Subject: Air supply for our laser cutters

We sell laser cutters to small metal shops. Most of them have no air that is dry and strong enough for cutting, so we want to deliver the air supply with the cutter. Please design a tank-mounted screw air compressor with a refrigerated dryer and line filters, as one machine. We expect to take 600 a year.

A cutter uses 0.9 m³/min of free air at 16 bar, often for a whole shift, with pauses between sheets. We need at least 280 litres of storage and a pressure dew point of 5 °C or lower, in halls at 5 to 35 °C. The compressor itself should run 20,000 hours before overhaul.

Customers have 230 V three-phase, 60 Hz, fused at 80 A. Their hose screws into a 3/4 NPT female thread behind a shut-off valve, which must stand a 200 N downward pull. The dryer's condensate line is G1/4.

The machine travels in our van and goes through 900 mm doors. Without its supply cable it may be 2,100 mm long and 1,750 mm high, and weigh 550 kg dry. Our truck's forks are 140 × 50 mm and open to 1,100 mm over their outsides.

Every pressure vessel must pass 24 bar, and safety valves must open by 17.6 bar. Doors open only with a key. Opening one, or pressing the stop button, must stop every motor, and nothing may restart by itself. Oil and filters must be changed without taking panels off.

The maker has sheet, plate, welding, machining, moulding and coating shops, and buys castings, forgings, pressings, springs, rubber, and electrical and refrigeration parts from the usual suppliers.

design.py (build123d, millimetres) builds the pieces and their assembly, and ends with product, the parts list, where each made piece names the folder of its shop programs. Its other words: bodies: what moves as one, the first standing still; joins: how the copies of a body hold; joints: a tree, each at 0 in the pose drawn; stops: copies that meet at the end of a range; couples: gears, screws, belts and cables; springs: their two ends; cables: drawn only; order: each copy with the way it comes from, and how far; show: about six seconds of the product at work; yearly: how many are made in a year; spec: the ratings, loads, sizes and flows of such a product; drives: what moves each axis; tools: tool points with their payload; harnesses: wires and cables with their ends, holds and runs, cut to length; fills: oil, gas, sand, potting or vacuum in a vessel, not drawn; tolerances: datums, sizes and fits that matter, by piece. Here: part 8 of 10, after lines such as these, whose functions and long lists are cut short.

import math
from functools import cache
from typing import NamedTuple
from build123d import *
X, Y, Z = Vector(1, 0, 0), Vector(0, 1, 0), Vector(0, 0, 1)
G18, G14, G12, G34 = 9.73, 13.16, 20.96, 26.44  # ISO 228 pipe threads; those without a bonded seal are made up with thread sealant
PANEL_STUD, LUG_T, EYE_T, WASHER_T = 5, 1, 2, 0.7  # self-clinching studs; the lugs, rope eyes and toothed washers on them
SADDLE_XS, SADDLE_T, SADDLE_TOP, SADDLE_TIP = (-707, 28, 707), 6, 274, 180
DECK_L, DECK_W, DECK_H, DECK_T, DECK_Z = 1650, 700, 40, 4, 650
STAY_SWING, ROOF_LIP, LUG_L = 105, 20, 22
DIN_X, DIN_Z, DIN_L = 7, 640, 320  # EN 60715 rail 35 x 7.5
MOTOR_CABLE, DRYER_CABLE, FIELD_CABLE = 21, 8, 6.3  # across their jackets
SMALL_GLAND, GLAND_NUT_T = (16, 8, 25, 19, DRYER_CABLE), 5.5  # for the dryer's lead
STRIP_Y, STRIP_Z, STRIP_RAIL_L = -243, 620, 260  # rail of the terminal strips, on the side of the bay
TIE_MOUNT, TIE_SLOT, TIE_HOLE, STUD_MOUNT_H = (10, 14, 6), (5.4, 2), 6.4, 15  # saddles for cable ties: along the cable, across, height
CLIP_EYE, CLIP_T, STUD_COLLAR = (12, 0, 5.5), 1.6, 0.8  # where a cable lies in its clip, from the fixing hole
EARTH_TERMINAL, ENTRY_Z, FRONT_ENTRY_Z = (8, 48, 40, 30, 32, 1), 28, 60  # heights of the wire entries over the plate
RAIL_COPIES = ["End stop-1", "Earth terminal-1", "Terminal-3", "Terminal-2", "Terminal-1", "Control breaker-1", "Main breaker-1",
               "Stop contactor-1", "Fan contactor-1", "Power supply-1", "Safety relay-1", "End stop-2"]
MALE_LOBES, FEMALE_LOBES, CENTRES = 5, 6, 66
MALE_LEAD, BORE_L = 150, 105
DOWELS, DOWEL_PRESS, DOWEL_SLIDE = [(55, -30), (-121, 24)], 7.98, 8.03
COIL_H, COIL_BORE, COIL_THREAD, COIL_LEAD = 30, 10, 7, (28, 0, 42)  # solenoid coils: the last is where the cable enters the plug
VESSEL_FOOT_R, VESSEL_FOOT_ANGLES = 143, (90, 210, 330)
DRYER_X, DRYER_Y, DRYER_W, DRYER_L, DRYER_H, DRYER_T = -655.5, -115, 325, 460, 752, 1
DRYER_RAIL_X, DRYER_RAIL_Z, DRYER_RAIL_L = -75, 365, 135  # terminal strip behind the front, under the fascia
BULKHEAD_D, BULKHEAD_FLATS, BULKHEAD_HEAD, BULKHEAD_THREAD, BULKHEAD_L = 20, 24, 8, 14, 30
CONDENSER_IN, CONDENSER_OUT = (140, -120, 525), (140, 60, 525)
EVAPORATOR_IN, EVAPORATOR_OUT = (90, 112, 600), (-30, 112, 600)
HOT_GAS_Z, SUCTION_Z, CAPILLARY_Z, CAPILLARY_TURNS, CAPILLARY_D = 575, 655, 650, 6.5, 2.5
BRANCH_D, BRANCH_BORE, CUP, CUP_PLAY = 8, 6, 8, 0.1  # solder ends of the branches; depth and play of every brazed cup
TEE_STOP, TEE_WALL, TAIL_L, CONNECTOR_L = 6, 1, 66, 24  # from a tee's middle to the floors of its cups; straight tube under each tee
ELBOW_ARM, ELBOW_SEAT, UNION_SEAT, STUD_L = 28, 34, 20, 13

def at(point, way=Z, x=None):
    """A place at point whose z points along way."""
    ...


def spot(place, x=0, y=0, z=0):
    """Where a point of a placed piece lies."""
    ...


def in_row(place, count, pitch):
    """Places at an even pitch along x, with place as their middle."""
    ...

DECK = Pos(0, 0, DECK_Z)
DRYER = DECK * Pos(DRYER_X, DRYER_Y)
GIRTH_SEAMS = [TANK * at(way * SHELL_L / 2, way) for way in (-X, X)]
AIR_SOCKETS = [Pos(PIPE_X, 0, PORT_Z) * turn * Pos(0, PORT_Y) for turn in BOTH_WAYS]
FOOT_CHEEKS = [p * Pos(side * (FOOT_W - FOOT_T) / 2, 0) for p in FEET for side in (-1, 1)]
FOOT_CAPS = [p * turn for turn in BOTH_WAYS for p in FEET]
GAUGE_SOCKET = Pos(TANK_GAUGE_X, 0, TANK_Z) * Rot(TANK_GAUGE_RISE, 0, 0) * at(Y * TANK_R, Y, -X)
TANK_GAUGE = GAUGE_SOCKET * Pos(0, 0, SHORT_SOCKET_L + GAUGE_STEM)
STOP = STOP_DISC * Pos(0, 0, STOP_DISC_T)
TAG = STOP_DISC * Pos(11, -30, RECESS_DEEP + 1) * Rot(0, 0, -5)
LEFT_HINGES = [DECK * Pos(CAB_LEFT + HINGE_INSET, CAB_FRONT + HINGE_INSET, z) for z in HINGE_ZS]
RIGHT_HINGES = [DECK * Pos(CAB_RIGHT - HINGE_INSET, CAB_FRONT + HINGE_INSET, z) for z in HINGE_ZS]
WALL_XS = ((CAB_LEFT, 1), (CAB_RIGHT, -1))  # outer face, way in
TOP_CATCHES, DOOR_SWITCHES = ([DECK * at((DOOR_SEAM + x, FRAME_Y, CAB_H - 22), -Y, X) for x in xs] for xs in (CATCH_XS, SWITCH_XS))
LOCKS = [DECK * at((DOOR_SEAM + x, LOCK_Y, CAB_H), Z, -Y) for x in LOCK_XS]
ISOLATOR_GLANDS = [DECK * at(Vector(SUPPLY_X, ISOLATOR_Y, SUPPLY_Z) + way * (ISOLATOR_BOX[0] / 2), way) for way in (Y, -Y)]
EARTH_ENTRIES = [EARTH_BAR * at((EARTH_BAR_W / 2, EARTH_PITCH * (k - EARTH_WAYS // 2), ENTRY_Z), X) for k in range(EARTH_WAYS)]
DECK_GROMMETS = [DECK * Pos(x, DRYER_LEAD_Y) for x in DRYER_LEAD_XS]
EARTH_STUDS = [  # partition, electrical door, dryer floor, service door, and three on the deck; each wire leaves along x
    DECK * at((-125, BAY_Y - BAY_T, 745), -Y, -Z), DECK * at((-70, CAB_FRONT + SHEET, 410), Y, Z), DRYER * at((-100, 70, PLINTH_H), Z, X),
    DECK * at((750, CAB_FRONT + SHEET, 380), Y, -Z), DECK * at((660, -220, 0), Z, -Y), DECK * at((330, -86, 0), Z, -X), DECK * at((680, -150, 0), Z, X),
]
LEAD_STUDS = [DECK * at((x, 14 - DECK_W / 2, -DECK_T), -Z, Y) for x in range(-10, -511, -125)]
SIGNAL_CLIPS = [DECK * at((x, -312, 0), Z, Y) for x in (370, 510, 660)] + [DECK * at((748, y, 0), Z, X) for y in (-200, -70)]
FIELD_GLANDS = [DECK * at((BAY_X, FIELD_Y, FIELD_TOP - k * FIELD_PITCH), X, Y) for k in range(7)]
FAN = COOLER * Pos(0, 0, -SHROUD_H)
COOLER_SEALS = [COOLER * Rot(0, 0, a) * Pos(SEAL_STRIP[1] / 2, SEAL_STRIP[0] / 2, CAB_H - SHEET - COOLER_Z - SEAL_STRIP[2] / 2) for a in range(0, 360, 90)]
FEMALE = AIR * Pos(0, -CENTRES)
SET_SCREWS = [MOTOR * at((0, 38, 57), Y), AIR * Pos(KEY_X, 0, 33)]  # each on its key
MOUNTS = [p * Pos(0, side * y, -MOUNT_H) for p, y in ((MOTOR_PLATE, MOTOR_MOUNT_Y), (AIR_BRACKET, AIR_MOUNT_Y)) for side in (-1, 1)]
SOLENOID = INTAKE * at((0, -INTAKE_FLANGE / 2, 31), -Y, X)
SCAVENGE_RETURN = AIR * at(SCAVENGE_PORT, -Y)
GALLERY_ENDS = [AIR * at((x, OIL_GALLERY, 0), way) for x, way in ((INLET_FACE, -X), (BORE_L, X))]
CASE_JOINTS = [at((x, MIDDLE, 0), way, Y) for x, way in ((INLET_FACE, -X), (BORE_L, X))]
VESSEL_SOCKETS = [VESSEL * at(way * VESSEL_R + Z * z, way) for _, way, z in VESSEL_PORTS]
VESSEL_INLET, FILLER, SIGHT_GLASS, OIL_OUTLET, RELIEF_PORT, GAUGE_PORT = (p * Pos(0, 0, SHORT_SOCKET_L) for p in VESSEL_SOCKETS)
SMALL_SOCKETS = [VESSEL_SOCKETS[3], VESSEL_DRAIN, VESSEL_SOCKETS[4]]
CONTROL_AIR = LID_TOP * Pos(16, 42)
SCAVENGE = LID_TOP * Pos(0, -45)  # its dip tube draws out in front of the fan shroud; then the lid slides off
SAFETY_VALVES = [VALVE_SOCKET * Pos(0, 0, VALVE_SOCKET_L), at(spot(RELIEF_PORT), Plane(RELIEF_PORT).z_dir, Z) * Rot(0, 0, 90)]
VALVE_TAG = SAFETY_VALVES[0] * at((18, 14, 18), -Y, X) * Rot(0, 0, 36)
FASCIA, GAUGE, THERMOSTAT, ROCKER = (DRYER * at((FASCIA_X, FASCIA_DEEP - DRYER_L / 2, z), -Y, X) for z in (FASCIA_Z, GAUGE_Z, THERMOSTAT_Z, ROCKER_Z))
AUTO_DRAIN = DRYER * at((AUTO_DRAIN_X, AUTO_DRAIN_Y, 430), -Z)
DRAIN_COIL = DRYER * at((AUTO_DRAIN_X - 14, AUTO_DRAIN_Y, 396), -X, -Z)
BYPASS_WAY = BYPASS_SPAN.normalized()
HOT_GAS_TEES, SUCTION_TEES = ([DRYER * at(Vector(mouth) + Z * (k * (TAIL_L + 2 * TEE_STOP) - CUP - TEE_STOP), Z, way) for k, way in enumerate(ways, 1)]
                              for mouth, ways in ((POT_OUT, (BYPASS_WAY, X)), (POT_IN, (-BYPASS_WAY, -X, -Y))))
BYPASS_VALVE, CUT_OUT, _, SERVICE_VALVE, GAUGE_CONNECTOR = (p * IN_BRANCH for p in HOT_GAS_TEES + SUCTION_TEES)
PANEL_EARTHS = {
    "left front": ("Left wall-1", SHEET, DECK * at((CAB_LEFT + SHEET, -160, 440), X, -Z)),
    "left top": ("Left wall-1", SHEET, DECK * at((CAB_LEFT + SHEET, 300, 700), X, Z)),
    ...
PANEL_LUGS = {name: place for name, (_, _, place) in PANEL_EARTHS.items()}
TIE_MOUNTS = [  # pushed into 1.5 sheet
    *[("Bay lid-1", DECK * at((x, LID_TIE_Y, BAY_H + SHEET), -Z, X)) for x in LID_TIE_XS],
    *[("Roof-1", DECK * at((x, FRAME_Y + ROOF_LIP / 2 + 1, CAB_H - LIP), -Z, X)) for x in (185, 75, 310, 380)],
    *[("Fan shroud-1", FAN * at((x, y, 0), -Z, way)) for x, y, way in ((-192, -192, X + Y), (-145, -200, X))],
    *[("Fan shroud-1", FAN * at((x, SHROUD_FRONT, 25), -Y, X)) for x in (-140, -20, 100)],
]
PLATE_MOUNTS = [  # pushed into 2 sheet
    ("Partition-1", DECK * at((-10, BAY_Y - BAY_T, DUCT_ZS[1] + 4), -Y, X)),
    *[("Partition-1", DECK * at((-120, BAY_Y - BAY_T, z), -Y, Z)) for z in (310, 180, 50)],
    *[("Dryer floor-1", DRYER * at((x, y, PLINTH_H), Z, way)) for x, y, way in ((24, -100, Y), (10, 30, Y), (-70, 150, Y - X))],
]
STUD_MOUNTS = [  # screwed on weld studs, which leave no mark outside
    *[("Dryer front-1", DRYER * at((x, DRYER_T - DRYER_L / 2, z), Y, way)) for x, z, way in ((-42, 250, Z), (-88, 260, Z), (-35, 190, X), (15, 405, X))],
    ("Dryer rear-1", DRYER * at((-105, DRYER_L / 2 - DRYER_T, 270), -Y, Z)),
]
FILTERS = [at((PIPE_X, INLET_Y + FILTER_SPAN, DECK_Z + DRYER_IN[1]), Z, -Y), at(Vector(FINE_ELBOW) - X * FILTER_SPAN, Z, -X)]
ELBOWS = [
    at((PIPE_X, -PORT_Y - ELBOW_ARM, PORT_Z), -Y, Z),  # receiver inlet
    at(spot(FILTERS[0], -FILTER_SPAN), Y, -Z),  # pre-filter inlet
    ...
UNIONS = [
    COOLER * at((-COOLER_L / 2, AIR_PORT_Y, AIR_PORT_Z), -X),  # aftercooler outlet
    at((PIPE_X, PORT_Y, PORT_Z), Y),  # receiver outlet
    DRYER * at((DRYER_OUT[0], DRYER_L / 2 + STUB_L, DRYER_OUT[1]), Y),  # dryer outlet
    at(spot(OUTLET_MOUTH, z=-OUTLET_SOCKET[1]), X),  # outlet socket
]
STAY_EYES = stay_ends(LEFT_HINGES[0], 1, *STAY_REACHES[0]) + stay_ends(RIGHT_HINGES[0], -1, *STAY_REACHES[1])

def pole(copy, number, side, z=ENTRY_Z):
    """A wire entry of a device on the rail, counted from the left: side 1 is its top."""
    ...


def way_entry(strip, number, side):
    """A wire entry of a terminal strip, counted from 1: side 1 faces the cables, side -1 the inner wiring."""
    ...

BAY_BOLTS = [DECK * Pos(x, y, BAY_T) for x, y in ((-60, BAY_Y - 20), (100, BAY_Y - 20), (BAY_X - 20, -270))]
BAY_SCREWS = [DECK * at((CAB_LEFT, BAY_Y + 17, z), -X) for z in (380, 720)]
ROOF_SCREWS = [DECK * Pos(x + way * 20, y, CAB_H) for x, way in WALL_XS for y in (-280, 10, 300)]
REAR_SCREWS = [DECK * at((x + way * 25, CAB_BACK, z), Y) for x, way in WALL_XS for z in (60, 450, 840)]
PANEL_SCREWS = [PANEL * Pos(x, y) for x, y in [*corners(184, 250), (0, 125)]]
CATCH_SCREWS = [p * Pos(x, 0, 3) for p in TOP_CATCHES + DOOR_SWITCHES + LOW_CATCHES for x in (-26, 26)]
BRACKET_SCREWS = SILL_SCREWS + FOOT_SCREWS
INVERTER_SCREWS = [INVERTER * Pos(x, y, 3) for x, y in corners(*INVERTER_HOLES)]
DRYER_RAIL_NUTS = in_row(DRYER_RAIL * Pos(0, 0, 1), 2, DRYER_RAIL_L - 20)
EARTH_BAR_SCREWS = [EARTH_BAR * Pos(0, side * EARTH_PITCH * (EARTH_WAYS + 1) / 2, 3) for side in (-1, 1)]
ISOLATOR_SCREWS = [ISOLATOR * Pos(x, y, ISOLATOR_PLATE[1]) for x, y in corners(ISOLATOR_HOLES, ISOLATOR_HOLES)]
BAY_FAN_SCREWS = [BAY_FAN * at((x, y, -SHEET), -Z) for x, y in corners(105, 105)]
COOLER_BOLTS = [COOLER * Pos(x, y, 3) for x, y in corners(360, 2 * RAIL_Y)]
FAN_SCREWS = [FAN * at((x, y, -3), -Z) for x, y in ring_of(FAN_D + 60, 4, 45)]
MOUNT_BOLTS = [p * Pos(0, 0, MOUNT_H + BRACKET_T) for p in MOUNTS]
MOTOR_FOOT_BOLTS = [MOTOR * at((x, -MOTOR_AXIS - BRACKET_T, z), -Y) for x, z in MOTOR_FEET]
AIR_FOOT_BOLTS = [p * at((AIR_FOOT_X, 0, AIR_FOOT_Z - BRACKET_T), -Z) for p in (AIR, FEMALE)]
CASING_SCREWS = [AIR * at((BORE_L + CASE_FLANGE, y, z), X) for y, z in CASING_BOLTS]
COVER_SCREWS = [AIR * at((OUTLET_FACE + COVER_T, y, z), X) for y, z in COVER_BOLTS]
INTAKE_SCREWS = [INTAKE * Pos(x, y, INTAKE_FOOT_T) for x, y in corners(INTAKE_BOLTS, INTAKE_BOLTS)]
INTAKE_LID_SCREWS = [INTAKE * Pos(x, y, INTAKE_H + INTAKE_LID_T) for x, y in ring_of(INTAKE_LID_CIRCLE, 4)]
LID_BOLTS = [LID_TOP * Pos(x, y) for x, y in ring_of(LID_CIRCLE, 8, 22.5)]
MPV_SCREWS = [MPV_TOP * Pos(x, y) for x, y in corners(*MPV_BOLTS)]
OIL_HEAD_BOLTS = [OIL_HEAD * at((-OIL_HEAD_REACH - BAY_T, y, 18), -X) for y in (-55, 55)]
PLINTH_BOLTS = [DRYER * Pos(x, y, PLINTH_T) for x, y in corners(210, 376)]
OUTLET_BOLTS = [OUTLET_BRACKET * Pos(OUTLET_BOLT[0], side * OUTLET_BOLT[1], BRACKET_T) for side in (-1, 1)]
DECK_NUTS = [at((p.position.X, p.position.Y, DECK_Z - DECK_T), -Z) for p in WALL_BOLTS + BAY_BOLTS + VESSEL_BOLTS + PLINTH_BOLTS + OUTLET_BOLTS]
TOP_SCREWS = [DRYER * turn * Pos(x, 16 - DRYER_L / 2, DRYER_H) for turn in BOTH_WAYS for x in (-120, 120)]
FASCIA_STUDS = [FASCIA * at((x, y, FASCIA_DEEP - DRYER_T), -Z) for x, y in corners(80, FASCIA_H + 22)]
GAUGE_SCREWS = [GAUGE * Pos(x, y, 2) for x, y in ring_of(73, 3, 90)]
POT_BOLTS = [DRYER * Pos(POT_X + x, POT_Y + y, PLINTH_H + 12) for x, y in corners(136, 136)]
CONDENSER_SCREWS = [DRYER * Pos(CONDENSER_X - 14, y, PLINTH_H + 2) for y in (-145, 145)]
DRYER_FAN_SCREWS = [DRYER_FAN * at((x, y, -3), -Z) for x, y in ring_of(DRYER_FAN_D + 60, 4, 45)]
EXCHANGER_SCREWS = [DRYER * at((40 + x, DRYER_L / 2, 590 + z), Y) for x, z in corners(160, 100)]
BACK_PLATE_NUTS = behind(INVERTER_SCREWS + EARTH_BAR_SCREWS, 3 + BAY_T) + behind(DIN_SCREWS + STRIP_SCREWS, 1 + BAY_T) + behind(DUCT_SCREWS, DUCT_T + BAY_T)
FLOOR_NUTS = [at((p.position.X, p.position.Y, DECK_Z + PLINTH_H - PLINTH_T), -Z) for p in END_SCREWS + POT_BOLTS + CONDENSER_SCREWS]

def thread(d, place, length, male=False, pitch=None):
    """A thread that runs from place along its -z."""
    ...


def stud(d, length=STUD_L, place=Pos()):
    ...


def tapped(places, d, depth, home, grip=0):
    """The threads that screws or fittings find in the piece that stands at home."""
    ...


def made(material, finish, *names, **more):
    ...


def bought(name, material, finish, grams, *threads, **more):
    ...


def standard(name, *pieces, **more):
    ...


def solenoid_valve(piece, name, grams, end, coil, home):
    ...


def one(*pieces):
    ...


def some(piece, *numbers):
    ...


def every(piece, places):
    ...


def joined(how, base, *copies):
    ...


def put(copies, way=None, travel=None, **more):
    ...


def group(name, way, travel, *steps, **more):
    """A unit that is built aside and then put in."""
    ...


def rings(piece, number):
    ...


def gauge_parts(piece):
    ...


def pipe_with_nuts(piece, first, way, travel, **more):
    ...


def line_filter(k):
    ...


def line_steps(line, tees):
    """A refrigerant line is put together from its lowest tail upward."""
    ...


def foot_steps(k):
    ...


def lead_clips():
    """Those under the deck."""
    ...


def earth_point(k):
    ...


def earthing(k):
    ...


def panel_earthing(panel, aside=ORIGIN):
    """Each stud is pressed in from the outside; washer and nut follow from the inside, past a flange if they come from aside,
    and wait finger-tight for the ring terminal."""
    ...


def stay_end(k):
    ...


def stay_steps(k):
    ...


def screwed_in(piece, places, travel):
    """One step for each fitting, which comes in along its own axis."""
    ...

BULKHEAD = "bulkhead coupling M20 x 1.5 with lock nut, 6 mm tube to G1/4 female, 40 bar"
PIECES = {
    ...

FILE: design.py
    "Heat exchanger": bought("three-in-one dryer heat exchanger with copper stubs, 1.5 m3/min, 20 bar", "aluminium and copper", "dark grey foam", 4800,
                             *tapped([ELBOWS[3] * Pos(0, 0, -ELBOW_ARM), UNIONS[2]], G34, 16, DRYER), *tapped([AUTO_DRAIN], G14, 13, DRYER),
                             *tapped(EXCHANGER_SCREWS, 6, 12, DRYER, DRYER_T)),
    **solenoid_valve("Condensate drain", "solenoid drain valve G1/4 with timer plug, 20 bar, 230 V 8 W", 320, stud(G14, 10), DRAIN_COIL, AUTO_DRAIN),
    "Condensate outlet": bought(BULKHEAD, "brass", "brass", 60, stud(BULKHEAD_D, BULKHEAD_THREAD), thread(G14, Pos(0, 0, BULKHEAD_HEAD), STUD_L)),
    "Condensate outlet nut": bought(BULKHEAD, "brass", "brass", 9, thread(BULKHEAD_D, Pos(0, 0, GLAND_NUT_T), GLAND_NUT_T)),
    **standard("ISO4035 M10x1", "Coil nut"),
    "Pressure cut-out": bought("refrigerant high-pressure switch, opens at 18 bar, 250 V 6 A, solder end", "brass", "brass", 45),
    **made("copper", "copper", "Hot gas line", "Suction line", "Hot gas tail", "Suction tail"),
    "Hot gas tee": bought("copper capillary tee EN 1254-1, 8 x 8 x 8", "copper", "copper", 9),
    "Suction tee": bought("copper capillary tee EN 1254-1, 10 x 8 x 10", "copper", "copper", 12),
    "Capillary reducer": bought("copper solder reducer, 8 male to 2.5 capillary", "copper", "copper", 4),
    "Filter drier": bought("spun copper filter drier 19 x 100", "copper", "copper", 45),
    "Bypass valve": bought("hot-gas bypass valve R134a, set to 2 bar, solder ends", "brass", "brass", 190),
    "Service valve": bought("refrigerant access valve 1/4 SAE with cap, solder end", "brass", "brass", 18),
}

BODIES = {
    "frame": [],
    "male rotor": one("Male rotor", "Male shim", "Male tab washer", "Male lock nut", "Seal sleeve", "Rotor key", "Rotor hub", "Coupling spider", "Motor hub", "Motor shaft")
    + every("Set screw", SET_SCREWS) + some("Male roller bearing inner ring", 1, 2) + some("Male thrust bearing inner ring", 1, 2),
    "female rotor": one("Female rotor", "Female shim", "Female tab washer", "Female lock nut")
    + some("Female roller bearing inner ring", 1, 2) + some("Female thrust bearing inner ring", 1, 2),
    "cooler fan": one("Cooler fan impeller"),
    "condenser fan": one("Condenser fan impeller"),
    "bay fan": one("Bay fan impeller"),
    "intake disc": one("Intake disc", "Disc seal"),
    "intake piston": one("Intake piston", "Intake piston seal"),
    "pressure piston": one("Pressure valve piston", "Pressure valve seal"),
    "check poppet": one("Check poppet", "Poppet seal"),
    "oil thermostat": one("Oil thermostat spool"),
    "electrical door": one("Electrical door", "Control recess", "Control plate", "Controller", "Controller screen", "Controller clamp", "Rating plate",
                           "Stop disc", "Emergency stop body", "Emergency stop nut", "Emergency stop contacts", "Loom bar", "Bay seal", "Lock keeper")
    + earth_point(2) + stay_end(1) + every("Left hinge knuckle", LEFT_HINGES) + every("Control plate screw", PANEL_SCREWS) + every("Control plate nut", PANEL_SCREWS),
    "service door": one("Service door", "Sound lining") + every("Right hinge knuckle", RIGHT_HINGES) + earth_point(4) + stay_end(3) + some("Lock keeper", 2),
    "electrical lock": ["Door lock insert-1", "Door lock cam-1"],
    "service lock": ["Door lock insert-2", "Door lock cam-2"],
    "emergency stop": one("Emergency stop head"),
    "tag": one("Inspection tag"),
    "valve tag": one("Valve tag"),
    "dryer switch": one("Rocker"),
    "drain valve": one("Drain valve handle"),
    "outlet valve": one("Outlet valve handle"),
    "oil drain": one("Oil drain valve handle"),
    "isolator": one("Isolator handle"),
    "pre-filter cock": some("Drain cock handle", 1),
    "fine filter cock": some("Drain cock handle", 2),
}

JOINS = [
    # Each head is butted to the shell and welded right through, by submerged arc, onto the backing ring.
    *joined("weld", "Receiver shell-1", *one("Ported head", "Receiver head"), *every("Backing ring", GIRTH_SEAMS), *every("Girth bead", GIRTH_SEAMS)),
    *joined("weld", "Receiver shell-1", *one("Valve socket", "Gauge socket", "Drain elbow"), *some("Air socket", 1, 2),
            *every("Foot cheek", FOOT_CHEEKS), *some("Tie bar", 1, 2), *every("Saddle", SADDLE_XS)),
    *joined("weld", "Ported head-1", "Head socket-1"),
    *joined("weld", "Tie bar-1", *some("Stitch bead", 1, 2, 3)),
    *joined("weld", "Tie bar-2", *some("Stitch bead", 4, 5, 6)),
    *[[bead, cap, "weld"] for bead, cap in zip(every("Foot bead", FOOT_CAPS), every("Foot cap", FOOT_CAPS))],
    *[[bead, socket, "weld"] for bead, socket in zip(every("Socket bead", AIR_SOCKETS), every("Air socket", AIR_SOCKETS))],
    *joined("weld", "Drain pipe-1", "Drain elbow-1", "Drain bead-1"),
    *[[plate, cheek, "weld"] for k in (1, 2) for cheek in some("Foot cheek", 2 * k - 1, 2 * k) for plate in some("Foot sole", k) + some("Foot cap", k, k + 2)],
    *[[tie, cheek, "weld"] for tie in some("Tie bar", 1, 2) for cheek in some("Foot cheek", 2, 3)],
    *joined("weld", "Deck-1", *every("Saddle", SADDLE_XS), *some("Earth stud", 5, 6, 7), *every("Lead clip stud", LEAD_STUDS)),
    *joined("glue", "Deck-1", "Receiver plate-1"),
    *joined("crimp", "Receiver gauge bezel-1", "Receiver gauge case-1", "Receiver gauge window-1"),
    *joined("press", "Receiver gauge dial-1", "Receiver gauge case-1", "Receiver gauge pointer-1"),
    *joined("press", "Deck-1", "Deck earth nut-1", *every("Deck grommet", DECK_GROMMETS), *every("Deck nut", DECK_NUTS), *every("Signal clip nut", SIGNAL_CLIPS),
            *every("Bracket nut", BRACKET_SCREWS)),
    *[[nut, pipe, "crimp"] for k, pipe in enumerate(one("Delivery pipe", "Riser pipe", "Wet air pipe", "Dry air pipe", "Outlet pipe"))
      for nut in some("Tube nut", 2 * k + 1, 2 * k + 2)],
    *joined("weld", "Outlet bracket-1", "Outlet socket-1"),
    # Each element is pushed into its head on an O-ring
    *[[element, head, "press"] for element, head in zip(every("Line filter element", FILTERS), every("Line filter head", FILTERS))],

    *joined("weld", "Left wall-1", "Post bar-1", *every("Left hinge arm", LEFT_HINGES)),
    *joined("weld", "Right wall-1", "Post bar-2", *every("Right hinge arm", RIGHT_HINGES)),
    *joined("weld", "Electrical door-1", "Control recess-1", "Earth stud-2", "Lock keeper-1", *every("Left hinge knuckle", LEFT_HINGES)),
    *joined("weld", "Service door-1", "Earth stud-4", "Lock keeper-2", *every("Right hinge knuckle", RIGHT_HINGES)),
    *joined("weld", "Partition-1", "Bay lid-1", "Earth stud-1"),
    *joined("weld", "Control recess-1", "Loom bar-1"),
    *[[copy, panel, how] for piece, mounts, how in (("Tie mount", TIE_MOUNTS, "snap"), ("Plate tie mount", PLATE_MOUNTS, "snap"), ("Tie stud", STUD_MOUNTS, "weld"))
      for copy, (panel, _) in zip(every(piece, mounts), mounts)],
    *joined("weld", "Dryer front-1", *every("Dryer rail stud", DRYER_RAIL_NUTS)),
    *[[copy, panel, "press"] for copy, (panel, _, _) in zip(every("Panel earth stud", PANEL_EARTHS), PANEL_EARTHS.values())],
    *[[copy, panel, "press"] for copy, panel in zip(every("Stay stud", STAY_EYES), one("Electrical door", "Roof", "Service door", "Roof"))],
    *joined("press", "Left wall-1", *some("Roof nut", 1, 2, 3), *some("Rear nut", 1, 2, 3)),
    *joined("press", "Right wall-1", *some("Roof nut", 4, 5, 6), *some("Rear nut", 4, 5, 6)),
    *joined("press", "Partition-1", *every("Partition nut", BAY_SCREWS), *every("Back plate nut", BACK_PLATE_NUTS), *some("Signal clip nut", *range(6, 13))),
    *joined("press", "Control recess-1", *every("Control plate nut", PANEL_SCREWS)),
    *joined("press", "Cooler rail-1", *some("Rail nut", 1, 2, 5, 6)),
    *joined("press", "Cooler rail-2", *some("Rail nut", 3, 4, 7, 8)),
    *joined("press", "Fan shroud-1", *every("Fan nut", FAN_SCREWS)),
    *joined("glue", "Service door-1", "Sound lining-1"),
    *joined("glue", "Rear panel-1", "Sound lining-2"),
    *joined("glue", "Partition-1", "Door seal-1"),
    *joined("glue", "Electrical door-1", "Bay seal-1"),
    *joined("snap", "Left wall-1", "Bay filter-1"),
    *joined("glue", "Control plate-1", "Rating plate-1"),
    *joined("glue", "Roof-1", *every("Cooler seal", COOLER_SEALS)),
    *joined("glue", "Controller-1", "Controller screen-1"),
    *joined("clamp", "Controller-1", "Controller clamp-1"),
    *joined("clamp", "Device rail-1", *some("End stop", 1, 2)),
    *joined("clamp", "Terminal rail-1", *some("End stop", 3, 4)),
    *joined("clamp", "Dryer rail-1", *some("End stop", 5, 6)),

    *joined("press", "Male rotor-1", "Rotor hub-1", "Seal sleeve-1", *some("Male roller bearing inner ring", 1, 2), *some("Male thrust bearing inner ring", 1, 2)),
    *joined("press", "Female rotor-1", *some("Female roller bearing inner ring", 1, 2), *some("Female thrust bearing inner ring", 1, 2)),
    *joined("press", "Motor shaft-1", "Motor hub-1"),  # both hubs have transition fits: a key and a set screw hold each
    *joined("press", "Rotor housing-1", *every("Dowel", DOWELS)),
    *joined("press", "Bell housing-1", "Shaft seal-1"),
    *joined("overmould", "Intake disc-1", "Disc seal-1"),
    *joined("overmould", "Check poppet-1", "Poppet seal-1"),
    *joined("press", "Intake valve lid-1", "Intake filter-1"),  # its slit neck is pushed on, and the hose clip clamps it
    *joined("clamp", "Intake filter-1", "Filter clamp-1"),
    *joined("glue", "Intake element-1", *some("Element cap", 1, 2)),
    *joined("snap", "Intake filter-1", "Intake filter cover-1"),
    *joined("weld", "Vessel shell-1", *one("Vessel head", "Vessel flange"), *some("Small socket", 1, 3), *some("Large socket", 1, 2, 3), "Gauge socket-2",
            *every("Vessel foot", VESSEL_FOOT_ANGLES)),
    *joined("weld", "Vessel head-1", "Small socket-2"),
    *joined("weld", "Vessel flange-1", "Vessel baffle-1"),
    *joined("weld", "Vessel baffle-1", "Swirl vane-1"),
    *joined("crimp", "Sump gauge bezel-1", "Sump gauge case-1", "Sump gauge window-1"),
    *joined("press", "Sump gauge dial-1", "Sump gauge case-1", "Sump gauge pointer-1"),
    *joined("crimp", "Discharge hose-1", *some("Air hose elbow", 1, 2)),
    *joined("crimp", "Aftercooler hose-1", *some("Air hose end", 1, 2)),
    *joined("crimp", "Oil feed hose-1", *one("Oil hose elbow", "Oil hose end")),
    *joined("crimp", "Hot oil hose-1", *some("Oil hose bend", 1, 2)),
    *joined("crimp", "Cool oil hose-1", *some("Oil hose bend", 3, 4)),
    *joined("crimp", "Injection hose-1", *some("Oil hose elbow", 2, 3)),

    *joined("weld", "Dryer floor-1", "Earth stud-3", *some("Plinth leg", 1, 2)),
    *joined("press", "Dryer floor-1", *every("Floor nut", FLOOR_NUTS)),
    *joined("weld", "Dryer front-1", *every("Fascia stud", FASCIA_STUDS)),
    *joined("press", "Dryer front-1", *some("Top nut", 1, 2), *some("Side nut", 1, 2, 3, 4)),
    *joined("press", "Dryer rear-1", *some("Top nut", 3, 4), *some("Side nut", 5, 6, 7, 8)),
    *joined("snap", "Dryer side-1", "Flush pull-1"),
    *joined("snap", "Dryer side-2", "Flush pull-2"),
    *joined("glue", "Condenser-1", "Condenser seal-1"),
    *joined("glue", "Thermostat-1", "Thermostat display-1"),
    *joined("clamp", "Thermostat-1", "Thermostat clamp-1"),
    *joined("crimp", "Gauge bezel-1", "Gauge case-1", "Gauge window-1"),
    *joined("press", "Gauge dial-1", "Gauge case-1", "Gauge pointer-1"),
    *joined("snap", "Dryer fascia-1", "Rocker switch body-1"),
    # The refrigerant lines are brazed with a torch and silver filler
    *joined("solder", "Refrigerant compressor-1", "Hot gas tail-1", "Suction tail-1"),
    *joined("solder", "Condenser-1", "Hot gas line-1", "Filter drier-1"),
    *joined("solder", "Heat exchanger-1", "Suction line-1"),
    *joined("solder", "Hot gas tee-1", "Hot gas tail-1", "Hot gas tail-2", "Bypass valve-1"),
    *joined("solder", "Hot gas tee-2", "Hot gas tail-2", "Hot gas line-1", "Pressure cut-out-1"),
    *joined("solder", "Suction tee-1", "Suction tail-1", "Suction tail-2", "Bypass valve-1"),
    *joined("solder", "Suction tee-2", "Suction tail-2", "Suction tail-3", "Service valve-1"),
    *joined("solder", "Suction tee-3", "Suction tail-3", "Suction line-1", "Capillary reducer-1"),
]

RECEIVER_STEPS = [
    put(one("Receiver shell")),
    *screwed_in("Backing ring", GIRTH_SEAMS, 40),
    put(one("Ported head"), -X, 60), put(one("Receiver head"), X, 60),
    *screwed_in("Girth bead", GIRTH_SEAMS, 200),
    put(one("Head socket"), -X, 40),
    put(one("Valve socket"), Z, 40), *screwed_in("Gauge socket", [GAUGE_SOCKET], 40), put(some("Air socket", 1), Y, 120), put(some("Air socket", 2), -Y, 120),
    put(one("Drain elbow"), -Z, 30), put(one("Drain pipe"), -X, 200), put(one("Drain bead"), -X, 200),
    *group("left foot", -Z, 120, *foot_steps(1)), *group("right foot", -Z, 120, *foot_steps(2)),
    put(some("Tie bar", 1), Y, 100), put(some("Tie bar", 2), -Y, 100), put(some("Stitch bead", 1, 2, 3), Y, 100), put(some("Stitch bead", 4, 5, 6), -Y, 100),
    put(["Foot bead-1", "Foot bead-2", "Socket bead-2"], -Y, 120), put(["Foot bead-3", "Foot bead-4", "Socket bead-1"], Y, 120),
    put(every("Saddle", SADDLE_XS), Z, 150),
    *group("deck", Z, 100, put(one("Deck")), put(every("Deck nut", DECK_NUTS) + every("Signal clip nut", SIGNAL_CLIPS) + every("Bracket nut", BRACKET_SCREWS), -Z, 50),
           put(one("Deck earth nut"), -Z, 50), *earthing(5), *earthing(6), *earthing(7), *lead_clips()),
    put(one("Receiver plate") + every("Deck grommet", DECK_GROMMETS), Z, 20),
    put(one("Head plug"), -X, 30), put(one("Safety valve", "Safety valve lever"), Z, 40), put(one("Valve tag"), Z, 80),
    put(one("Drain valve body", "Drain valve handle"), -X, 120), put(gauge_parts("Receiver gauge"), Plane(TANK_GAUGE).z_dir, 130),
    put(some("Elbow fitting", 1), -Y, 180), put(some("Union fitting", 2), Y, 180),
]

INTAKE_STEPS = [
    put(one("Intake valve body")), put(one("Intake piston spring"), -Z, 90),
    *group("intake piston", -Z, 130, put(one("Intake piston")), put(one("Intake piston seal"), -Z, 30)),
    put(one("Intake plug seal"), -Z, 40), put(one("Intake plug"), -Z, 40), put(one("Intake disc spring"), Z, 70),
    *group("intake disc", Z, 50, put(one("Intake disc")), put(one("Disc seal"), Z, 20)), put(some("Intake seal", 2), Z, 20),
    put(one("Intake valve lid"), Z, 30), put(every("Intake lid screw", INTAKE_LID_SCREWS), Z, 70),
    put(one("Load solenoid"), -Y, 30), put(one("Load solenoid coil"), Z, 120), put(some("Coil nut", 1), Z, 120),
]

DRIVE_STEPS = [
    put(one("Rotor housing")), *screwed_in("Oil jet", GALLERY_ENDS, 20), *screwed_in("Housing seal", CASE_JOINTS, 20),
    put(every("Dowel", DOWELS), X, 30), put(one("Male rotor"), X, 240),
    put(one("Female rotor"), X, 240, lead=-MALE_LEAD * FEMALE_LOBES / MALE_LOBES, at=spot(FEMALE)),
    put(rings("Male roller", 1), -X, 110), put(rings("Female roller", 1), -X, 110), put(one("Seal sleeve"), -X, 110),
    put(one("Outlet casing"), X, 90), put(every("Casing screw", CASING_SCREWS), X, 100), put(one("Male shim", "Female shim"), X, 70),
    *[put(rings(f"{rotor} {kind}", k), X, 70) for rotor in ("Male", "Female") for kind, k in (("roller", 2), ("thrust", 1), ("thrust", 2))],
    put(one("Male tab washer", "Female tab washer"), X, 30), put(one("Male lock nut", "Female lock nut"), X, 30),
    put(one("Male cover shim", "Female cover shim", "Cover seal"), X, 30), put(one("Bearing cover"), X, 30), put(every("Cover screw", COVER_SCREWS), X, 50),
    put(one("Temperature sensor"), X, 50), put(one("Discharge adaptor"), -Y, 80),
    *group("bell", -X, 100, put(one("Bell housing")), put(one("Shaft seal"), X, 30)),
    put(some("Bell screw", 1, 2), path=[X * 40, -Y * 150]), put(some("Bell screw", 3, 4), path=[X * 40, Y * 150]),
    put(one("Eye bolt"), Z, 60), put(one("Scavenge check valve"), -Y, 100),
    put(one("Rotor key"), path=[Z * 10, -X * 170]), put(one("Rotor hub"), -X, 170), put(some("Set screw", 2), Z, 150), put(one("Coupling spider"), -X, 130),
    *group("motor", -X, 130, put(one("Motor housing", "Motor cowl", "Motor shaft")), put(one("Motor hub"), X, 70),
           put(["Set screw-1", "Eye bolt-2", "EMC gland-2"], Z, 150), *[put([copy], -Y, 60) for copy in ("Earth washer-8", "Motor earth screw-1")]),
    put(some("Motor flange bolt", 1, 4), path=[-X * 32, Y * 150]), put(some("Motor flange bolt", 2, 3), path=[-X * 32, -Y * 150]),
    put(one("Motor plate", "Air end bracket"), -Z, 80), put(every("Motor foot bolt", MOTOR_FOOT_BOLTS) + every("Air end bolt", AIR_FOOT_BOLTS), -Z, 90),
    put(every("Motor foot nut", MOTOR_FOOT_BOLTS), Z, 20),
    put(some("Intake seal", 1), Z, 120), *group("intake valve", Z, 120, *INTAKE_STEPS), put(every("Intake screw", INTAKE_SCREWS), Z, 200),
    *group("intake filter", Z, 40, put(one("Intake filter")), put(one("Filter clamp"), -Z, 30),
           put(one("Intake element") + some("Element cap", 1, 2), Z, 30), put(one("Intake filter cover"), Z, 140)),
]

PRESSURE_VALVE_STEPS = [
    put(one("Pressure valve body")), *group("poppet", Z, 80, put(one("Check poppet")), put(one("Poppet seal"), -Z, 10)),
    put(one("Check spring"), Z, 60),
    *group("pressure piston", Z, 70, put(one("Pressure valve piston")), put(one("Pressure valve seal"), Z, 20)),
    put(one("Pressure valve spring"), Z, 40), put(one("Valve cap seal"), Z, 70), put(one("Pressure valve cap"), Z, 80),
]

VESSEL_STEPS = [
    put(one("Vessel shell")), put(one("Vessel head"), -Z, 30),
    *group("vessel neck", Z, 180, put(one("Vessel flange")), put(one("Vessel baffle"), -Z, 30), put(one("Swirl vane"), X, 80)),
    *screwed_in("Large socket", VESSEL_SOCKETS[:3], 60), *screwed_in("Small socket", SMALL_SOCKETS, 60), put(some("Gauge socket", 2), X, 60),
    *[put([foot], X.rotate(Axis.Z, a), 80) for foot, a in zip(every("Vessel foot", VESSEL_FOOT_ANGLES), VESSEL_FOOT_ANGLES)],
    put(some("Port seal", 1, 2), Plane(FILLER).z_dir, 40), put(one("Filler plug", "Sight glass", "Sight glass window"), Plane(FILLER).z_dir, 40),
    put(one("Oil drain elbow"), -Z, 70), put(one("Oil drain extension"), -Y, 120), put(one("Oil drain valve body", "Oil drain valve handle"), -Y, 80),
    put(one("Drain plug seal"), -Y, 30), put(one("Oil drain plug"), -Y, 30),
    put(one("Separator element", "Lid seal") + some("Separator gasket", 1, 2), Z, 160), put(one("Vessel lid"), Z, 30), put(every("Lid bolt", LID_BOLTS), Z, 50),
    # The silencer and the lever go on after their valves are screwed in
    *[put([copy], Z, 130) for copy in ("Vent valve-1", "Vent valve coil-1", "Coil nut-2")], put(one("Scavenge fitting", "Small fitting"), Z, 280),
    put(one("Valve foot seal"), Z, 80), *group("pressure valve", Z, 80, *PRESSURE_VALVE_STEPS), put(every("Pressure valve screw", MPV_SCREWS), Z, 130),
    put(one("Pressure transmitter"), -X, 120), put(["Safety valve-2", "Safety valve lever-2"], Plane(RELIEF_PORT).z_dir, 60),
    put(one("Gauge elbow"), X, 40), put(gauge_parts("Sump gauge"), -Y, 100),
]

BAY_STEPS = [
    put(one("Partition")), put(every("Partition nut", BAY_SCREWS), X, 30),
    *[put([copy for copy, p in zip(every("Back plate nut", BACK_PLATE_NUTS), BACK_PLATE_NUTS) if Plane(p).z_dir == way], way, 40) for way in (Y, X)],
    put(one("Bay lid"), Z, 40), *earthing(1), put(one("Lid grommet"), Z, 20), put(one("Door seal"), -Y, 20),
    put(some("Signal clip nut", 6, 7, 8), -X, 20), put(some("Signal clip nut", 9, 10, 11, 12), X, 20),
    put(some("Signal clip", 6, 7, 8), X, 20), put(some("Signal clip screw", 6, 7, 8), X, 20),
    put(some("Lead clip", 1, 2, 3, 4), -X, 20), put(some("Signal clip screw", 9, 10, 11, 12), -X, 20),
    put(some("Tie mount", 1, 2), -Z, 30), put(some("Plate tie mount", 1, 2, 3, 4), -Y, 240),
    put(every("Field gland", FIELD_GLANDS), X, 30), put(every("Field gland nut", FIELD_GLANDS), -X, 60),
    put(one("Cable grommet"), Y, 50),
    put(one("Earth bar"), -Y, 240), put(every("Earth bar screw", EARTH_BAR_SCREWS), -Y, 240),
    *[put(copies, path=[-Y * 50, -X * 30, -Y * 200]) for copies in (one("Wiring duct", "Lower duct"), some("Duct screw", 1, 2, 3, 4))],
    put(one("Inverter"), -Y, 240), put(every("Inverter screw", INVERTER_SCREWS), -Y, 240),
    *group("device row", None, None, put(one("Device rail")), *[put([device], X, DIN_L) for device in RAIL_COPIES],
           put(some("End stop screw", 1, 2), -Y, 60), path=[-Y * 20, -X * 50, -Y * 220]),
    put(some("Device rail screw", 1, 2), path=[-Y * 160, -X * 50, -Y * 80]),
    put(one("Side duct"), path=[-X * 5, -Y * 70, -X * 50, -Y * 150]), put(some("Duct screw", 5, 6), path=[-X * 60, -Y * 200]),
    *group("terminal row", None, None, put(one("Terminal rail")),
           *[put([copy], -Z, STRIP_RAIL_L) for copy in ("End stop-3", *one("Fan terminals", "Control terminals", "Lead terminals"), "End stop-4")],
           put(some("End stop screw", 3, 4), -X, 60), path=[-X * 1, -Y * 10, -X * 60, -Y * 150]),
    put(some("Device rail screw", 3, 4), path=[-X * 60, -Y * 150]),
    *group("filter head", X, 40, put(one("Oil filter head")), put(some("Port seal", 3), -Y, 20),
           put(one("Spool spring"), -Y, 80), put(one("Oil thermostat", "Oil thermostat spool"), -Y, 80),
           put(one("Filter nipple"), -Z, 30), put(one("Oil filter"), -Z, 30), put(one("Oil stop valve"), Y, 30)),
    put(every("Filter head bolt", OIL_HEAD_BOLTS), -X, 30),
]

COOLER_STEPS = [
    put(one("Fan shroud")), put(every("Fan nut", FAN_SCREWS), Z, 130), put(some("Tie mount", 7, 8), -Z, 20),
    put(one("Cooler fan motor", "Cooler fan impeller"), -Z, 60), put(every("Fan screw", FAN_SCREWS), -Z, 90),
]

DOOR_STEPS = [
    put(one("Control recess")), put(every("Control plate nut", PANEL_SCREWS), Y, 20), put(one("Electrical door"), -Y, 50),
    put(every("Left hinge knuckle", LEFT_HINGES) + one("Loom bar", "Lock keeper"), Y, 40), *earthing(2), *stay_steps(1), put(one("Bay seal"), Y, 160),
    put(one("Control plate"), -Y, 40), put(every("Control plate screw", PANEL_SCREWS), -Y, 40),
    put(one("Controller", "Controller screen"), -Y, 70), put(one("Controller clamp"), Y, 50), put(one("Rating plate", "Stop disc"), -Y, 40),
    put(one("Emergency stop body", "Emergency stop head"), -Y, 50), put(one("Emergency stop nut"), Y, 50), put(one("Emergency stop contacts"), Y, 50),
    put(one("Inspection tag"), -Y, 40),
]

DRYER_FRONT_STEPS = [
    put(one("Dryer front")), put(some("Top nut", 1, 2), -Z, 20), put(some("Side nut", 1, 2), -X, 20), put(some("Side nut", 3, 4), X, 20),
    *panel_earthing("Dryer front-1", Y * 40), put(every("Fascia stud", FASCIA_STUDS) + every("Dryer rail stud", DRYER_RAIL_NUTS) + some("Tie stud", 1, 2, 3, 4), Y, 40),
    *group("fascia", Y, 40, put(one("Dryer fascia")), *panel_earthing("Dryer fascia-1")), put(every("Fascia nut", FASCIA_STUDS), Y, 40),
    put(gauge_parts("Gauge"), -Y, 80), put(every("Gauge screw", GAUGE_SCREWS), -Y, 40),
    put(one("Thermostat", "Thermostat display"), -Y, 100), put(one("Thermostat clamp"), Y, 80), put(one("Rocker switch body", "Rocker"), -Y, 70),
    put(some("Stud tie mount", 1, 2, 3, 4), Y, 40),
    *group("dryer terminal row", Y, 60, put(one("Dryer rail")), *[put([copy], X, DRYER_RAIL_L) for copy in ("End stop-5", "Dryer terminals-1", "End stop-6")],
           put(some("End stop screw", 5, 6), Y, 60)),
    put(every("Dryer rail nut", DRYER_RAIL_NUTS), Y, 60),
]

DRYER_REAR_STEPS = [
    put(one("Dryer rear")), put(some("Top nut", 3, 4), -Z, 20), put(some("Side nut", 5, 6), -X, 20), put(some("Side nut", 7, 8), X, 20),
    *panel_earthing("Dryer rear-1"), put(one("Heat exchanger"), -Y, 60), put(every("Exchanger screw", EXCHANGER_SCREWS), Y, 30), put(one("Condensate drain"), -Z, 30),
    put(one("Condensate drain coil"), -X, 130), put(some("Coil nut", 3), -X, 130),
    put(one("Condensate outlet"), Y, 50), put(one("Condensate outlet nut"), -Y, 150), put(some("Tie stud", 5), -Y, 150), put(some("Stud tie mount", 5), -Y, 150),
    put(some("Elbow fitting", 4) + some("Union fitting", 3), Y, 30),
]

DRYER_STEPS = [
    put(some("Plinth leg", 1, 2)), *group("floor", Z, 60, put(one("Dryer floor")), put(every("Floor nut", FLOOR_NUTS), -Z, 50),
                                          *panel_earthing("Dryer floor-1")),
    *earthing(3), put(one("Lead gland") + some("Plate tie mount", 5, 6, 7), Z, 20), put(one("Lead gland nut"), -Z, 50),
    put(one("Refrigerant compressor"), Z, 40), put(every("Compressor screw", POT_BOLTS), Z, 240),
    *group("condenser", Z, 250, put(one("Condenser")), put(one("Condenser fan motor", "Condenser fan impeller"), -X, 80),
           put(every("Condenser fan screw", DRYER_FAN_SCREWS), -X, 80)),
    put(every("Condenser screw", CONDENSER_SCREWS), Z, 420),
    *group("dryer rear", Y, 160, *DRYER_REAR_STEPS), *group("dryer front", -Y, 120, *DRYER_FRONT_STEPS),
    put(some("End wall screw", 1, 2), path=[Z * 30, Y * 22, X * 320]), put(some("End wall screw", 3, 4), path=[Z * 30, -Y * 22, X * 320]),
    *group("refrigerant lines", Z, 450, *line_steps("Suction", SUCTION_TEES), put(one("Service valve"), -X, 20), put(one("Capillary reducer"), -Y, 20),
           put(one("Bypass valve"), -BYPASS_WAY, 20),
           *group("hot gas line", -BYPASS_WAY, 20, *line_steps("Hot gas", HOT_GAS_TEES), put(one("Pressure cut-out"), X, 20))),
    put(one("Filter drier"), Z, 20), put(one("Condenser seal"), X, 60),
    *group("dryer top", Z, 40, put(one("Dryer top")), *panel_earthing("Dryer top-1")), put(every("Top screw", TOP_SCREWS), Z, 20),
    *group("right cover", X, 40, put(some("Dryer side", 1)), *panel_earthing("Dryer side-1")), put(some("Flush pull", 1) + some("Side screw", 1, 2, 5, 6), X, 50),
    *group("left cover", -X, 40, put(some("Dryer side", 2)), *panel_earthing("Dryer side-2")), put(some("Flush pull", 2) + some("Side screw", 3, 4, 7, 8), -X, 50),
]


def wall_steps(hand, bar, numbers):
    return (put(one(f"{hand} wall")), put(some("Roof nut", *numbers), -Z, 20), put(some("Rear nut", *numbers), -Y, 20),
            put(some(f"{hand} hinge arm", 1, 2), -Y, 30), put(some("Post bar", bar), X * WALL_XS[bar - 1][1], 60), *panel_earthing(f"{hand} wall-1"))


def rail_steps(k):
    return put(some("Cooler rail", k)), put(some("Rail nut", 2 * k - 1, 2 * k), X, 20), put(some("Rail nut", 2 * k + 3, 2 * k + 4), -X, 20)


ORDER = [
    *RECEIVER_STEPS,
    *pipe_with_nuts("Delivery pipe", 1, Z, 200),
    *group("left wall", X, 420, *wall_steps("Left", 1, (1, 2, 3)), put(one("Supply gland"), Y, 30), put(one("Supply gland nut"), -Y, 40)),
    put(some("Wall bolt", 1, 2, 3), Z, 30), put(one("Pipe grommet"), -X, 30), put(one("Bay filter", "Bay filter mat"), -X, 40),
    *group("electrical bay", X, 400, *BAY_STEPS), put(every("Partition bolt", BAY_BOLTS), path=[Z * 30, -X * 40, -Y * 300]),
    put(every("Partition screw", BAY_SCREWS), -X, 30), *[put([copy], path=[Z * 30, -Y * 200]) for copy in ("Earth washer-9", "Deck earth screw-1")],
    put(one("Bay fan motor", "Bay fan impeller"), Y, 300), put(every("Bay fan screw", BAY_FAN_SCREWS), path=[-Z * 20, -Y * 60, -Z * 25, -Y * 180]),
    put(some("Duct cover", 1, 2), path=[-Y * 10, -X * 30, -Y * 200]), put(one("Side duct cover"), path=[-X * 5, -Z * 170, -X * 20, -Y * 200]),
    put(every("Rubber mount", MOUNTS), Z, 50),
    put(some("Mount nut", 1, 3), path=[-Z * 26, -Y * 150, -Z * 30, -Y * 250]), put(some("Mount nut", 2, 4), path=[-Z * 56, Y * 250]),
    *group("drive", Z, 900, *DRIVE_STEPS), put(every("Mount bolt", MOUNT_BOLTS), Z, 30),
    put(one("EMC gland"), Y, 50), put(one("EMC gland nut"), path=[-Y * 25, -X * 70, -Y * 220]), put(one("Terminal box cover"), path=[Z * 20, -X * 200, Y * 400]),
    *group("isolator", None, None, put(one("Isolator box")), *screwed_in("Cable gland", ISOLATOR_GLANDS, 20), path=[X * 50, Z * 450]),
    put(one("Isolator plate", "Isolator handle"), -X, 40), put(every("Isolator screw", ISOLATOR_SCREWS), -X, 40), put(one("Isolator lid"), path=[X * 50, Z * 450]),
    *group("oil vessel", -Y, 320, *VESSEL_STEPS),
    put(some("Vessel bolt", 1), path=[Z * 100, X * 450]), put(some("Vessel bolt", 2, 3), path=[Z * 30, -Y * 150]),
    *[put(every(piece, SIGNAL_CLIPS), path=[Z * 20, -Y * 320]) for piece in ("Signal clip", "Signal clip screw")],
    *group("front rail", None, None, *rail_steps(1), path=[X * 50, Z * 150]), *group("rear rail", None, None, *rail_steps(2), path=[X * 50, Z * 150]),
    put(some("Rail screw", 1, 2, 3, 4), -X, 30), *group("right wall", X, 80, *wall_steps("Right", 2, (4, 5, 6))),
    put(some("Wall bolt", 4, 5, 6), path=[Z * 400, -X * 40, Y * 700]), put(some("Rail screw", 5, 6, 7, 8), X, 30),
    *group("cooler fan", Z, 300, *COOLER_STEPS), put(some("Tie mount", 9, 10, 11), -Y, 150),
    *group("cooler", None, None, put(one("Cooler")), put(some("Union fitting", 1), -X, 30), path=[X * 14, Z * 120]),
    put(every("Cooler bolt", COOLER_BOLTS), Z, 120), put(some("Cooler nut", 1, 3), path=[-Z * 40, -Y * 150]), put(some("Cooler nut", 2, 4), path=[-Z * 40, Y * 150]),
    # The hoses come with their ends crimped on: the studs are screwed in first, then the swivel nuts
    put(some("Air hose elbow", 2), path=[X * 80, -Y * 250]), put(one("Air hose end"), path=[X * 20, -Y * 250]),
    put(one("Oil hose elbow"), path=[-X * 20, -Y * 250]), put(one("Oil hose end"), path=[-Z * 20, -Y * 250]),
    put(["Air hose end-2", "Oil hose bend-2"], path=[-Z * 60, -Y * 350]), put(some("Oil hose bend", 3), path=[-Z * 60, Y * 250]),
    put(some("Oil hose bend", 1, 4), path=[Z * 20, -Y * 250]),
    put(some("Oil hose elbow", 2), path=[Y * 20, Z * 50, Y * 500]), put(some("Oil hose elbow", 3), path=[-Y * 20, X * 130, Z * 150, Y * 450]),
    put(some("Air hose elbow", 1), -Y, 400),
    *[put([run], -Y, 400) for run in one("Injection hose", "Cool oil hose", "Hot oil hose", "Oil feed hose", "Discharge hose", "Aftercooler hose")],
    *group("roof", Z, 60, put(one("Roof")), *[put([strip], -Z, 50) for strip in every("Cooler seal", COOLER_SEALS)],
           *panel_earthing("Roof-1"), *stay_steps(2), *stay_steps(4), put(some("Tie mount", 3, 4, 5, 6), -Z, 30),
           put(every("Door lock body", LOCKS) + every("Door lock insert", LOCKS), Z, 30), put(every("Door lock nut", LOCKS), path=[-Z * 20, Y * 40]),
           put(some("Door catch", 1, 2) + every("Door switch", DOOR_SWITCHES), -Y, 20), put(every("Catch screw", CATCH_SCREWS)[:-4], -Y, 40)),
    put(every("Roof screw", ROOF_SCREWS), Z, 20),
    put(one("Bay sill", "Catch bracket"), -Y, 60), put(every("Bracket screw", BRACKET_SCREWS), path=[Z * 90, -Y * 60]),
    put(some("Door catch", 3, 4), -Y, 40), put(every("Catch screw", CATCH_SCREWS)[-4:], -Y, 50),
    *group("electrical door", None, None, *DOOR_STEPS, turn={"at": spot(LEFT_HINGES[0]), "axis": -Z, "angle": 90}, path=[Z * 20, -X * 30, -Y * 100]),
    *group("service door", None, None, put(one("Service door")), put(every("Right hinge knuckle", RIGHT_HINGES) + some("Lock keeper", 2), Y, 40),
           *earthing(4), *stay_steps(3), put(one("Sound lining"), Y, 40), turn={"at": spot(RIGHT_HINGES[0]), "axis": Z, "angle": 90}, path=[Z * 20, X * 30, -Y * 100]),
    *[put([cam], turn={"at": spot(p), "axis": -Z, "angle": 90}, path=[Y * 25, -X * 135, -Z * 22, Y * 700]) for cam, p in zip(every("Door lock cam", LOCKS), LOCKS)],
    *group("rear panel", Y, 60, put(one("Rear panel")), put(some("Sound lining", 2), -Y, 40), *panel_earthing("Rear panel-1")),
    put(every("Rear screw", REAR_SCREWS), Y, 30),
    *pipe_with_nuts("Riser pipe", 3, None, None, path=[Y * 8.5, Z * 250]),
    *group("pre-filter", Z, 60, *line_filter(1), put(some("Elbow fitting", 2), Y, 30), put(some("Elbow fitting", 3), -Y, 30)),
    *pipe_with_nuts("Wet air pipe", 5, -X, 60),
    *group("dryer", -X, 400, *DRYER_STEPS), put(every("Plinth bolt", PLINTH_BOLTS), Z, 30),
    *pipe_with_nuts("Dry air pipe", 7, Y, 250),
    *group("fine filter", -Z, 60, *line_filter(2), put(some("Elbow fitting", 5), X, 30), put(some("Elbow fitting", 6), -X, 30)),
    *pipe_with_nuts("Outlet pipe", 9, None, None, path=[-Z * 12, Y * 150]),
    *group("outlet", -X, 300, put(one("Outlet bracket")), put(one("Outlet socket"), -X, 60), put(some("Union fitting", 4), X, 30),
           put(one("Outlet valve body", "Outlet valve handle"), -X, 30)),
    put(every("Outlet bolt", OUTLET_BOLTS), path=[Z * 120, Y * 150]),
]


def cable(d, *corners, finish="black rubber", bend=4, on_door=0, door="electrical door"):
    """A run through corner points, with radii of bend diameters where the legs leave room; its first on_door legs swing with the door."""
    path, through = [Vector(p) for p in corners], []
    legs = [b - a for a, b in zip(path, path[1:])]
    wanted = [0, *[bend * d * math.tan(math.radians(a.get_angle(b) / 2)) for a, b in zip(legs, legs[1:])], 0]
    room = [1, *[leg.length / max(leg.length, a + b + 1) for leg, a, b in zip(legs, wanted, wanted[1:])], 1]
    setbacks = [setback * min(before, after) for setback, before, after in zip(wanted, room, room[1:])]
    for k, leg in enumerate(legs):
        way, body = leg.normalized(), door if k < on_door else "frame"
        through += [[body, path[k] + way * setbacks[k], way], [body, path[k + 1] - way * setbacks[k + 1], way]]
    return {"d": d, "finish": finish, "through": through}


def stay_rope(door, hinge, hand, on_door, on_roof):
    """It hangs slack behind the shut door, and is taut at the door's full swing."""
    ends, leads = ([spot(eye, x, 0, 3) for eye in (on_door, on_roof)] for x in (LUG_L, LUG_L + 10))
    swung = spot(hinge) + (leads[0] - spot(hinge)).rotate(Axis.Z, -hand * STAY_SWING)
    sag = math.sqrt((swung - leads[1]).length ** 2 - (leads[0] - leads[1]).length ** 2) / 2
    return cable(2.5, ends[0], leads[0], (leads[0] + leads[1]) / 2 - Z * sag, leads[1], ends[1], finish="stainless steel", on_door=2, door=door)


def capillary():
    """A metre of tube, coiled between the filter drier and the evaporator."""
    start, end = spot(DRYER, *CONDENSER_OUT) + Z * 96, spot(DRYER, *EVAPORATOR_IN)
    middle, steps = Vector((start.X + end.X) / 2, start.Y, DECK_Z + CAPILLARY_Z), round(4 * CAPILLARY_TURNS)
    coil = [["frame", middle + Vector(start.X - middle.X, (end.Y - start.Y) * k / steps).rotate(Axis.Y, -90 * k), Z.rotate(Axis.Y, -90 * k)] for k in range(steps + 1)]
    return {"d": CAPILLARY_D, "finish": "copper", "through": [["frame", start, Z], *coil, ["frame", end, -Z]]}


def tag_string():
    """From the hole of the inspection tag, round the stop button and back."""
    turns = [STOP * Pos(0, 0, 9) * Rot(0, 0, 45 * k) for k in range(-1, 6)]
    loop = [["electrical door", spot(p, 15.5), Plane(p).y_dir] for p in turns]
    return {"d": 1, "finish": "white plastic", "through": [["tag", spot(TAG), Y], *loop, ["tag", spot(TAG), -Y]]}


def sealing_wire():
    """From the hole of the test tag, round the safety valve and back."""
    turns = [SAFETY_VALVES[0] * Pos(0, 0, 27) * Rot(0, 0, 45 * k) for k in range(2, 9)]
    loop, hole = [["frame", spot(p, 12.5), Plane(p).y_dir] for p in turns], ["valve tag", spot(VALVE_TAG), Y]
    return {"d": 0.8, "finish": "zinc steel", "through": [hole, *loop, hole]}


CONTROL_LINE = [spot(CONTROL_AIR, z=20), spot(CONTROL_AIR, z=55), spot(SOLENOID, 0, 308, 95), spot(SOLENOID, z=95), spot(SOLENOID, z=64)]

# Small copper tubes and ropes; the strings of the two tags
CABLES = [
    capillary(),
    cable(CAPILLARY_D, spot(GAUGE, z=-40), spot(GAUGE, z=-78), spot(GAUGE_CONNECTOR, 60, 0, CONNECTOR_L + 20), spot(GAUGE_CONNECTOR, z=CONNECTOR_L + 20),
          spot(GAUGE_CONNECTOR, z=CONNECTOR_L - CUP), finish="copper"),  # gauge line
    cable(6, spot(SCAVENGE, z=24), spot(SCAVENGE, z=95), spot(SCAVENGE, 20, 45, 95), (430, -48, spot(SCAVENGE, z=95).Z), (430, -48, spot(SCAVENGE_RETURN).Z),
          spot(SCAVENGE_RETURN, z=69), spot(SCAVENGE_RETURN, z=34), finish="copper"),
    cable(6, *CONTROL_LINE, finish="copper"),
    stay_rope("electrical door", LEFT_HINGES[0], 1, *STAY_EYES[:2]),
    stay_rope("service door", RIGHT_HINGES[0], -1, *STAY_EYES[2:]),
    tag_string(),
    sealing_wire(),
]


# ======== Wiring ========

def cab(x, y, h):
    """A point whose height counts from the deck."""
    return spot(DECK, x, y, h)


def dry(x, y, h):
    return spot(DRYER, x, y, h)


def wire_end(on, place, by="ferrule", **more):
    """The wires leave place along its z, and stand in a row along its x."""
    return {"on": on, "by": by, "at": spot(place), "out": Plane(place).z_dir, "row": Plane(place).x_dir, **more}


def ferrules(on, pins, out, row, **more):
    return {"on": on, "by": "ferrule", "at": sum(pins.values(), Vector()) / len(pins), "out": out, "row": row, "pins": pins, **more}


def marked(place, marks, pitch):
    return dict(zip(marks.split(), map(spot, in_row(place, len(marks.split()), pitch))))


def clamp_row(on, place, marks, pitch, **more):
    return wire_end(on, place, pins=marked(place, marks, pitch), **more)


def on_device(copy, side, marks, z=ENTRY_Z):
    """Clamps of a device on the rail, marked from the left; a dash passes one over."""
    return ferrules(copy, {mark: pole(copy, k, side, z) for k, mark in enumerate(marks.split()) if mark != "-"}, Z * side, X)


def on_strip(strip, side, *numbers):
    copy, place = strip
    return ferrules(copy, {str(k): spot(way_entry(place, k, side)) for k in numbers}, Plane(place).y_dir * side, Plane(place).x_dir)


def on_bar(number):
    return wire_end("Earth bar-1", EARTH_ENTRIES[number - 1])


def plugged(on, place, pitch, poles, **more):
    return wire_end(on, place, f"pluggable {pitch} {poles}", **more)


def ring_on(on, place, size, **more):
    return {"on": on, "by": f"ring M{size}", "at": spot(place), "out": Plane(place).x_dir, "row": Plane(place).z_dir, **more}


def on_stud(number, **more):
    return ring_on(f"Earth stud-{number}", EARTH_STUDS[number - 1] * Pos(0, 0, STUD_COLLAR), 6, **more)


def on_panel(name):
    return ring_on(f"Panel earth stud-{list(PANEL_LUGS).index(name) + 1}", PANEL_LUGS[name], PANEL_STUD)


def on_coil(valve, coil):
    """The cable is moulded into the DIN 43650 plug, which pulls off the coil."""
    return wire_end(f"{valve} coil-1", coil * Pos(COIL_LEAD), "mould")


def jacket_end(point, along):
    return {"by": "strip", "at": point, "along": along}


def in_gland(copy, place, size):
    return {"by": copy, "at": spot(place, z=size[2] - 6), "along": Plane(place).z_dir}


def in_clip(piece, places, number):
    return {"by": f"{piece}-{number}", "at": spot(places[number - 1], *CLIP_EYE), "along": Plane(places[number - 1]).y_dir}


def tied(copy, place, d=FIELD_CABLE, **more):
    """A bundle d across lies on place, along its x."""
    return {"tie": copy, "at": spot(place, z=d / 2 + 0.2), "along": Plane(place).x_dir, **more}


def on_mount(piece, number, d=FIELD_CABLE):
    mounts, high = {"Tie mount": (TIE_MOUNTS, TIE_MOUNT[2]), "Plate tie mount": (PLATE_MOUNTS, TIE_MOUNT[2]),
                    "Stud tie mount": (STUD_MOUNTS, STUD_COLLAR + STUD_MOUNT_H)}[piece]
    return tied(f"{piece}-{number}", mounts[number - 1][1] * Pos(0, 0, high), d)


def on_guard(angle, r):
    """A tie under an arm of the cooler fan's guard."""
    return tied("Cooler fan motor-1", FAN * Rot(0, 0, angle) * at((r, 0, -31), -Z, X))


def swept(start, way, turn, r):
    """Points of a quarter circle, to which a heavy cable is bent."""
    return [start + (way * math.sin(a) + turn * (1 - math.cos(a))) * r for a in map(math.radians, range(15, 90, 15))]
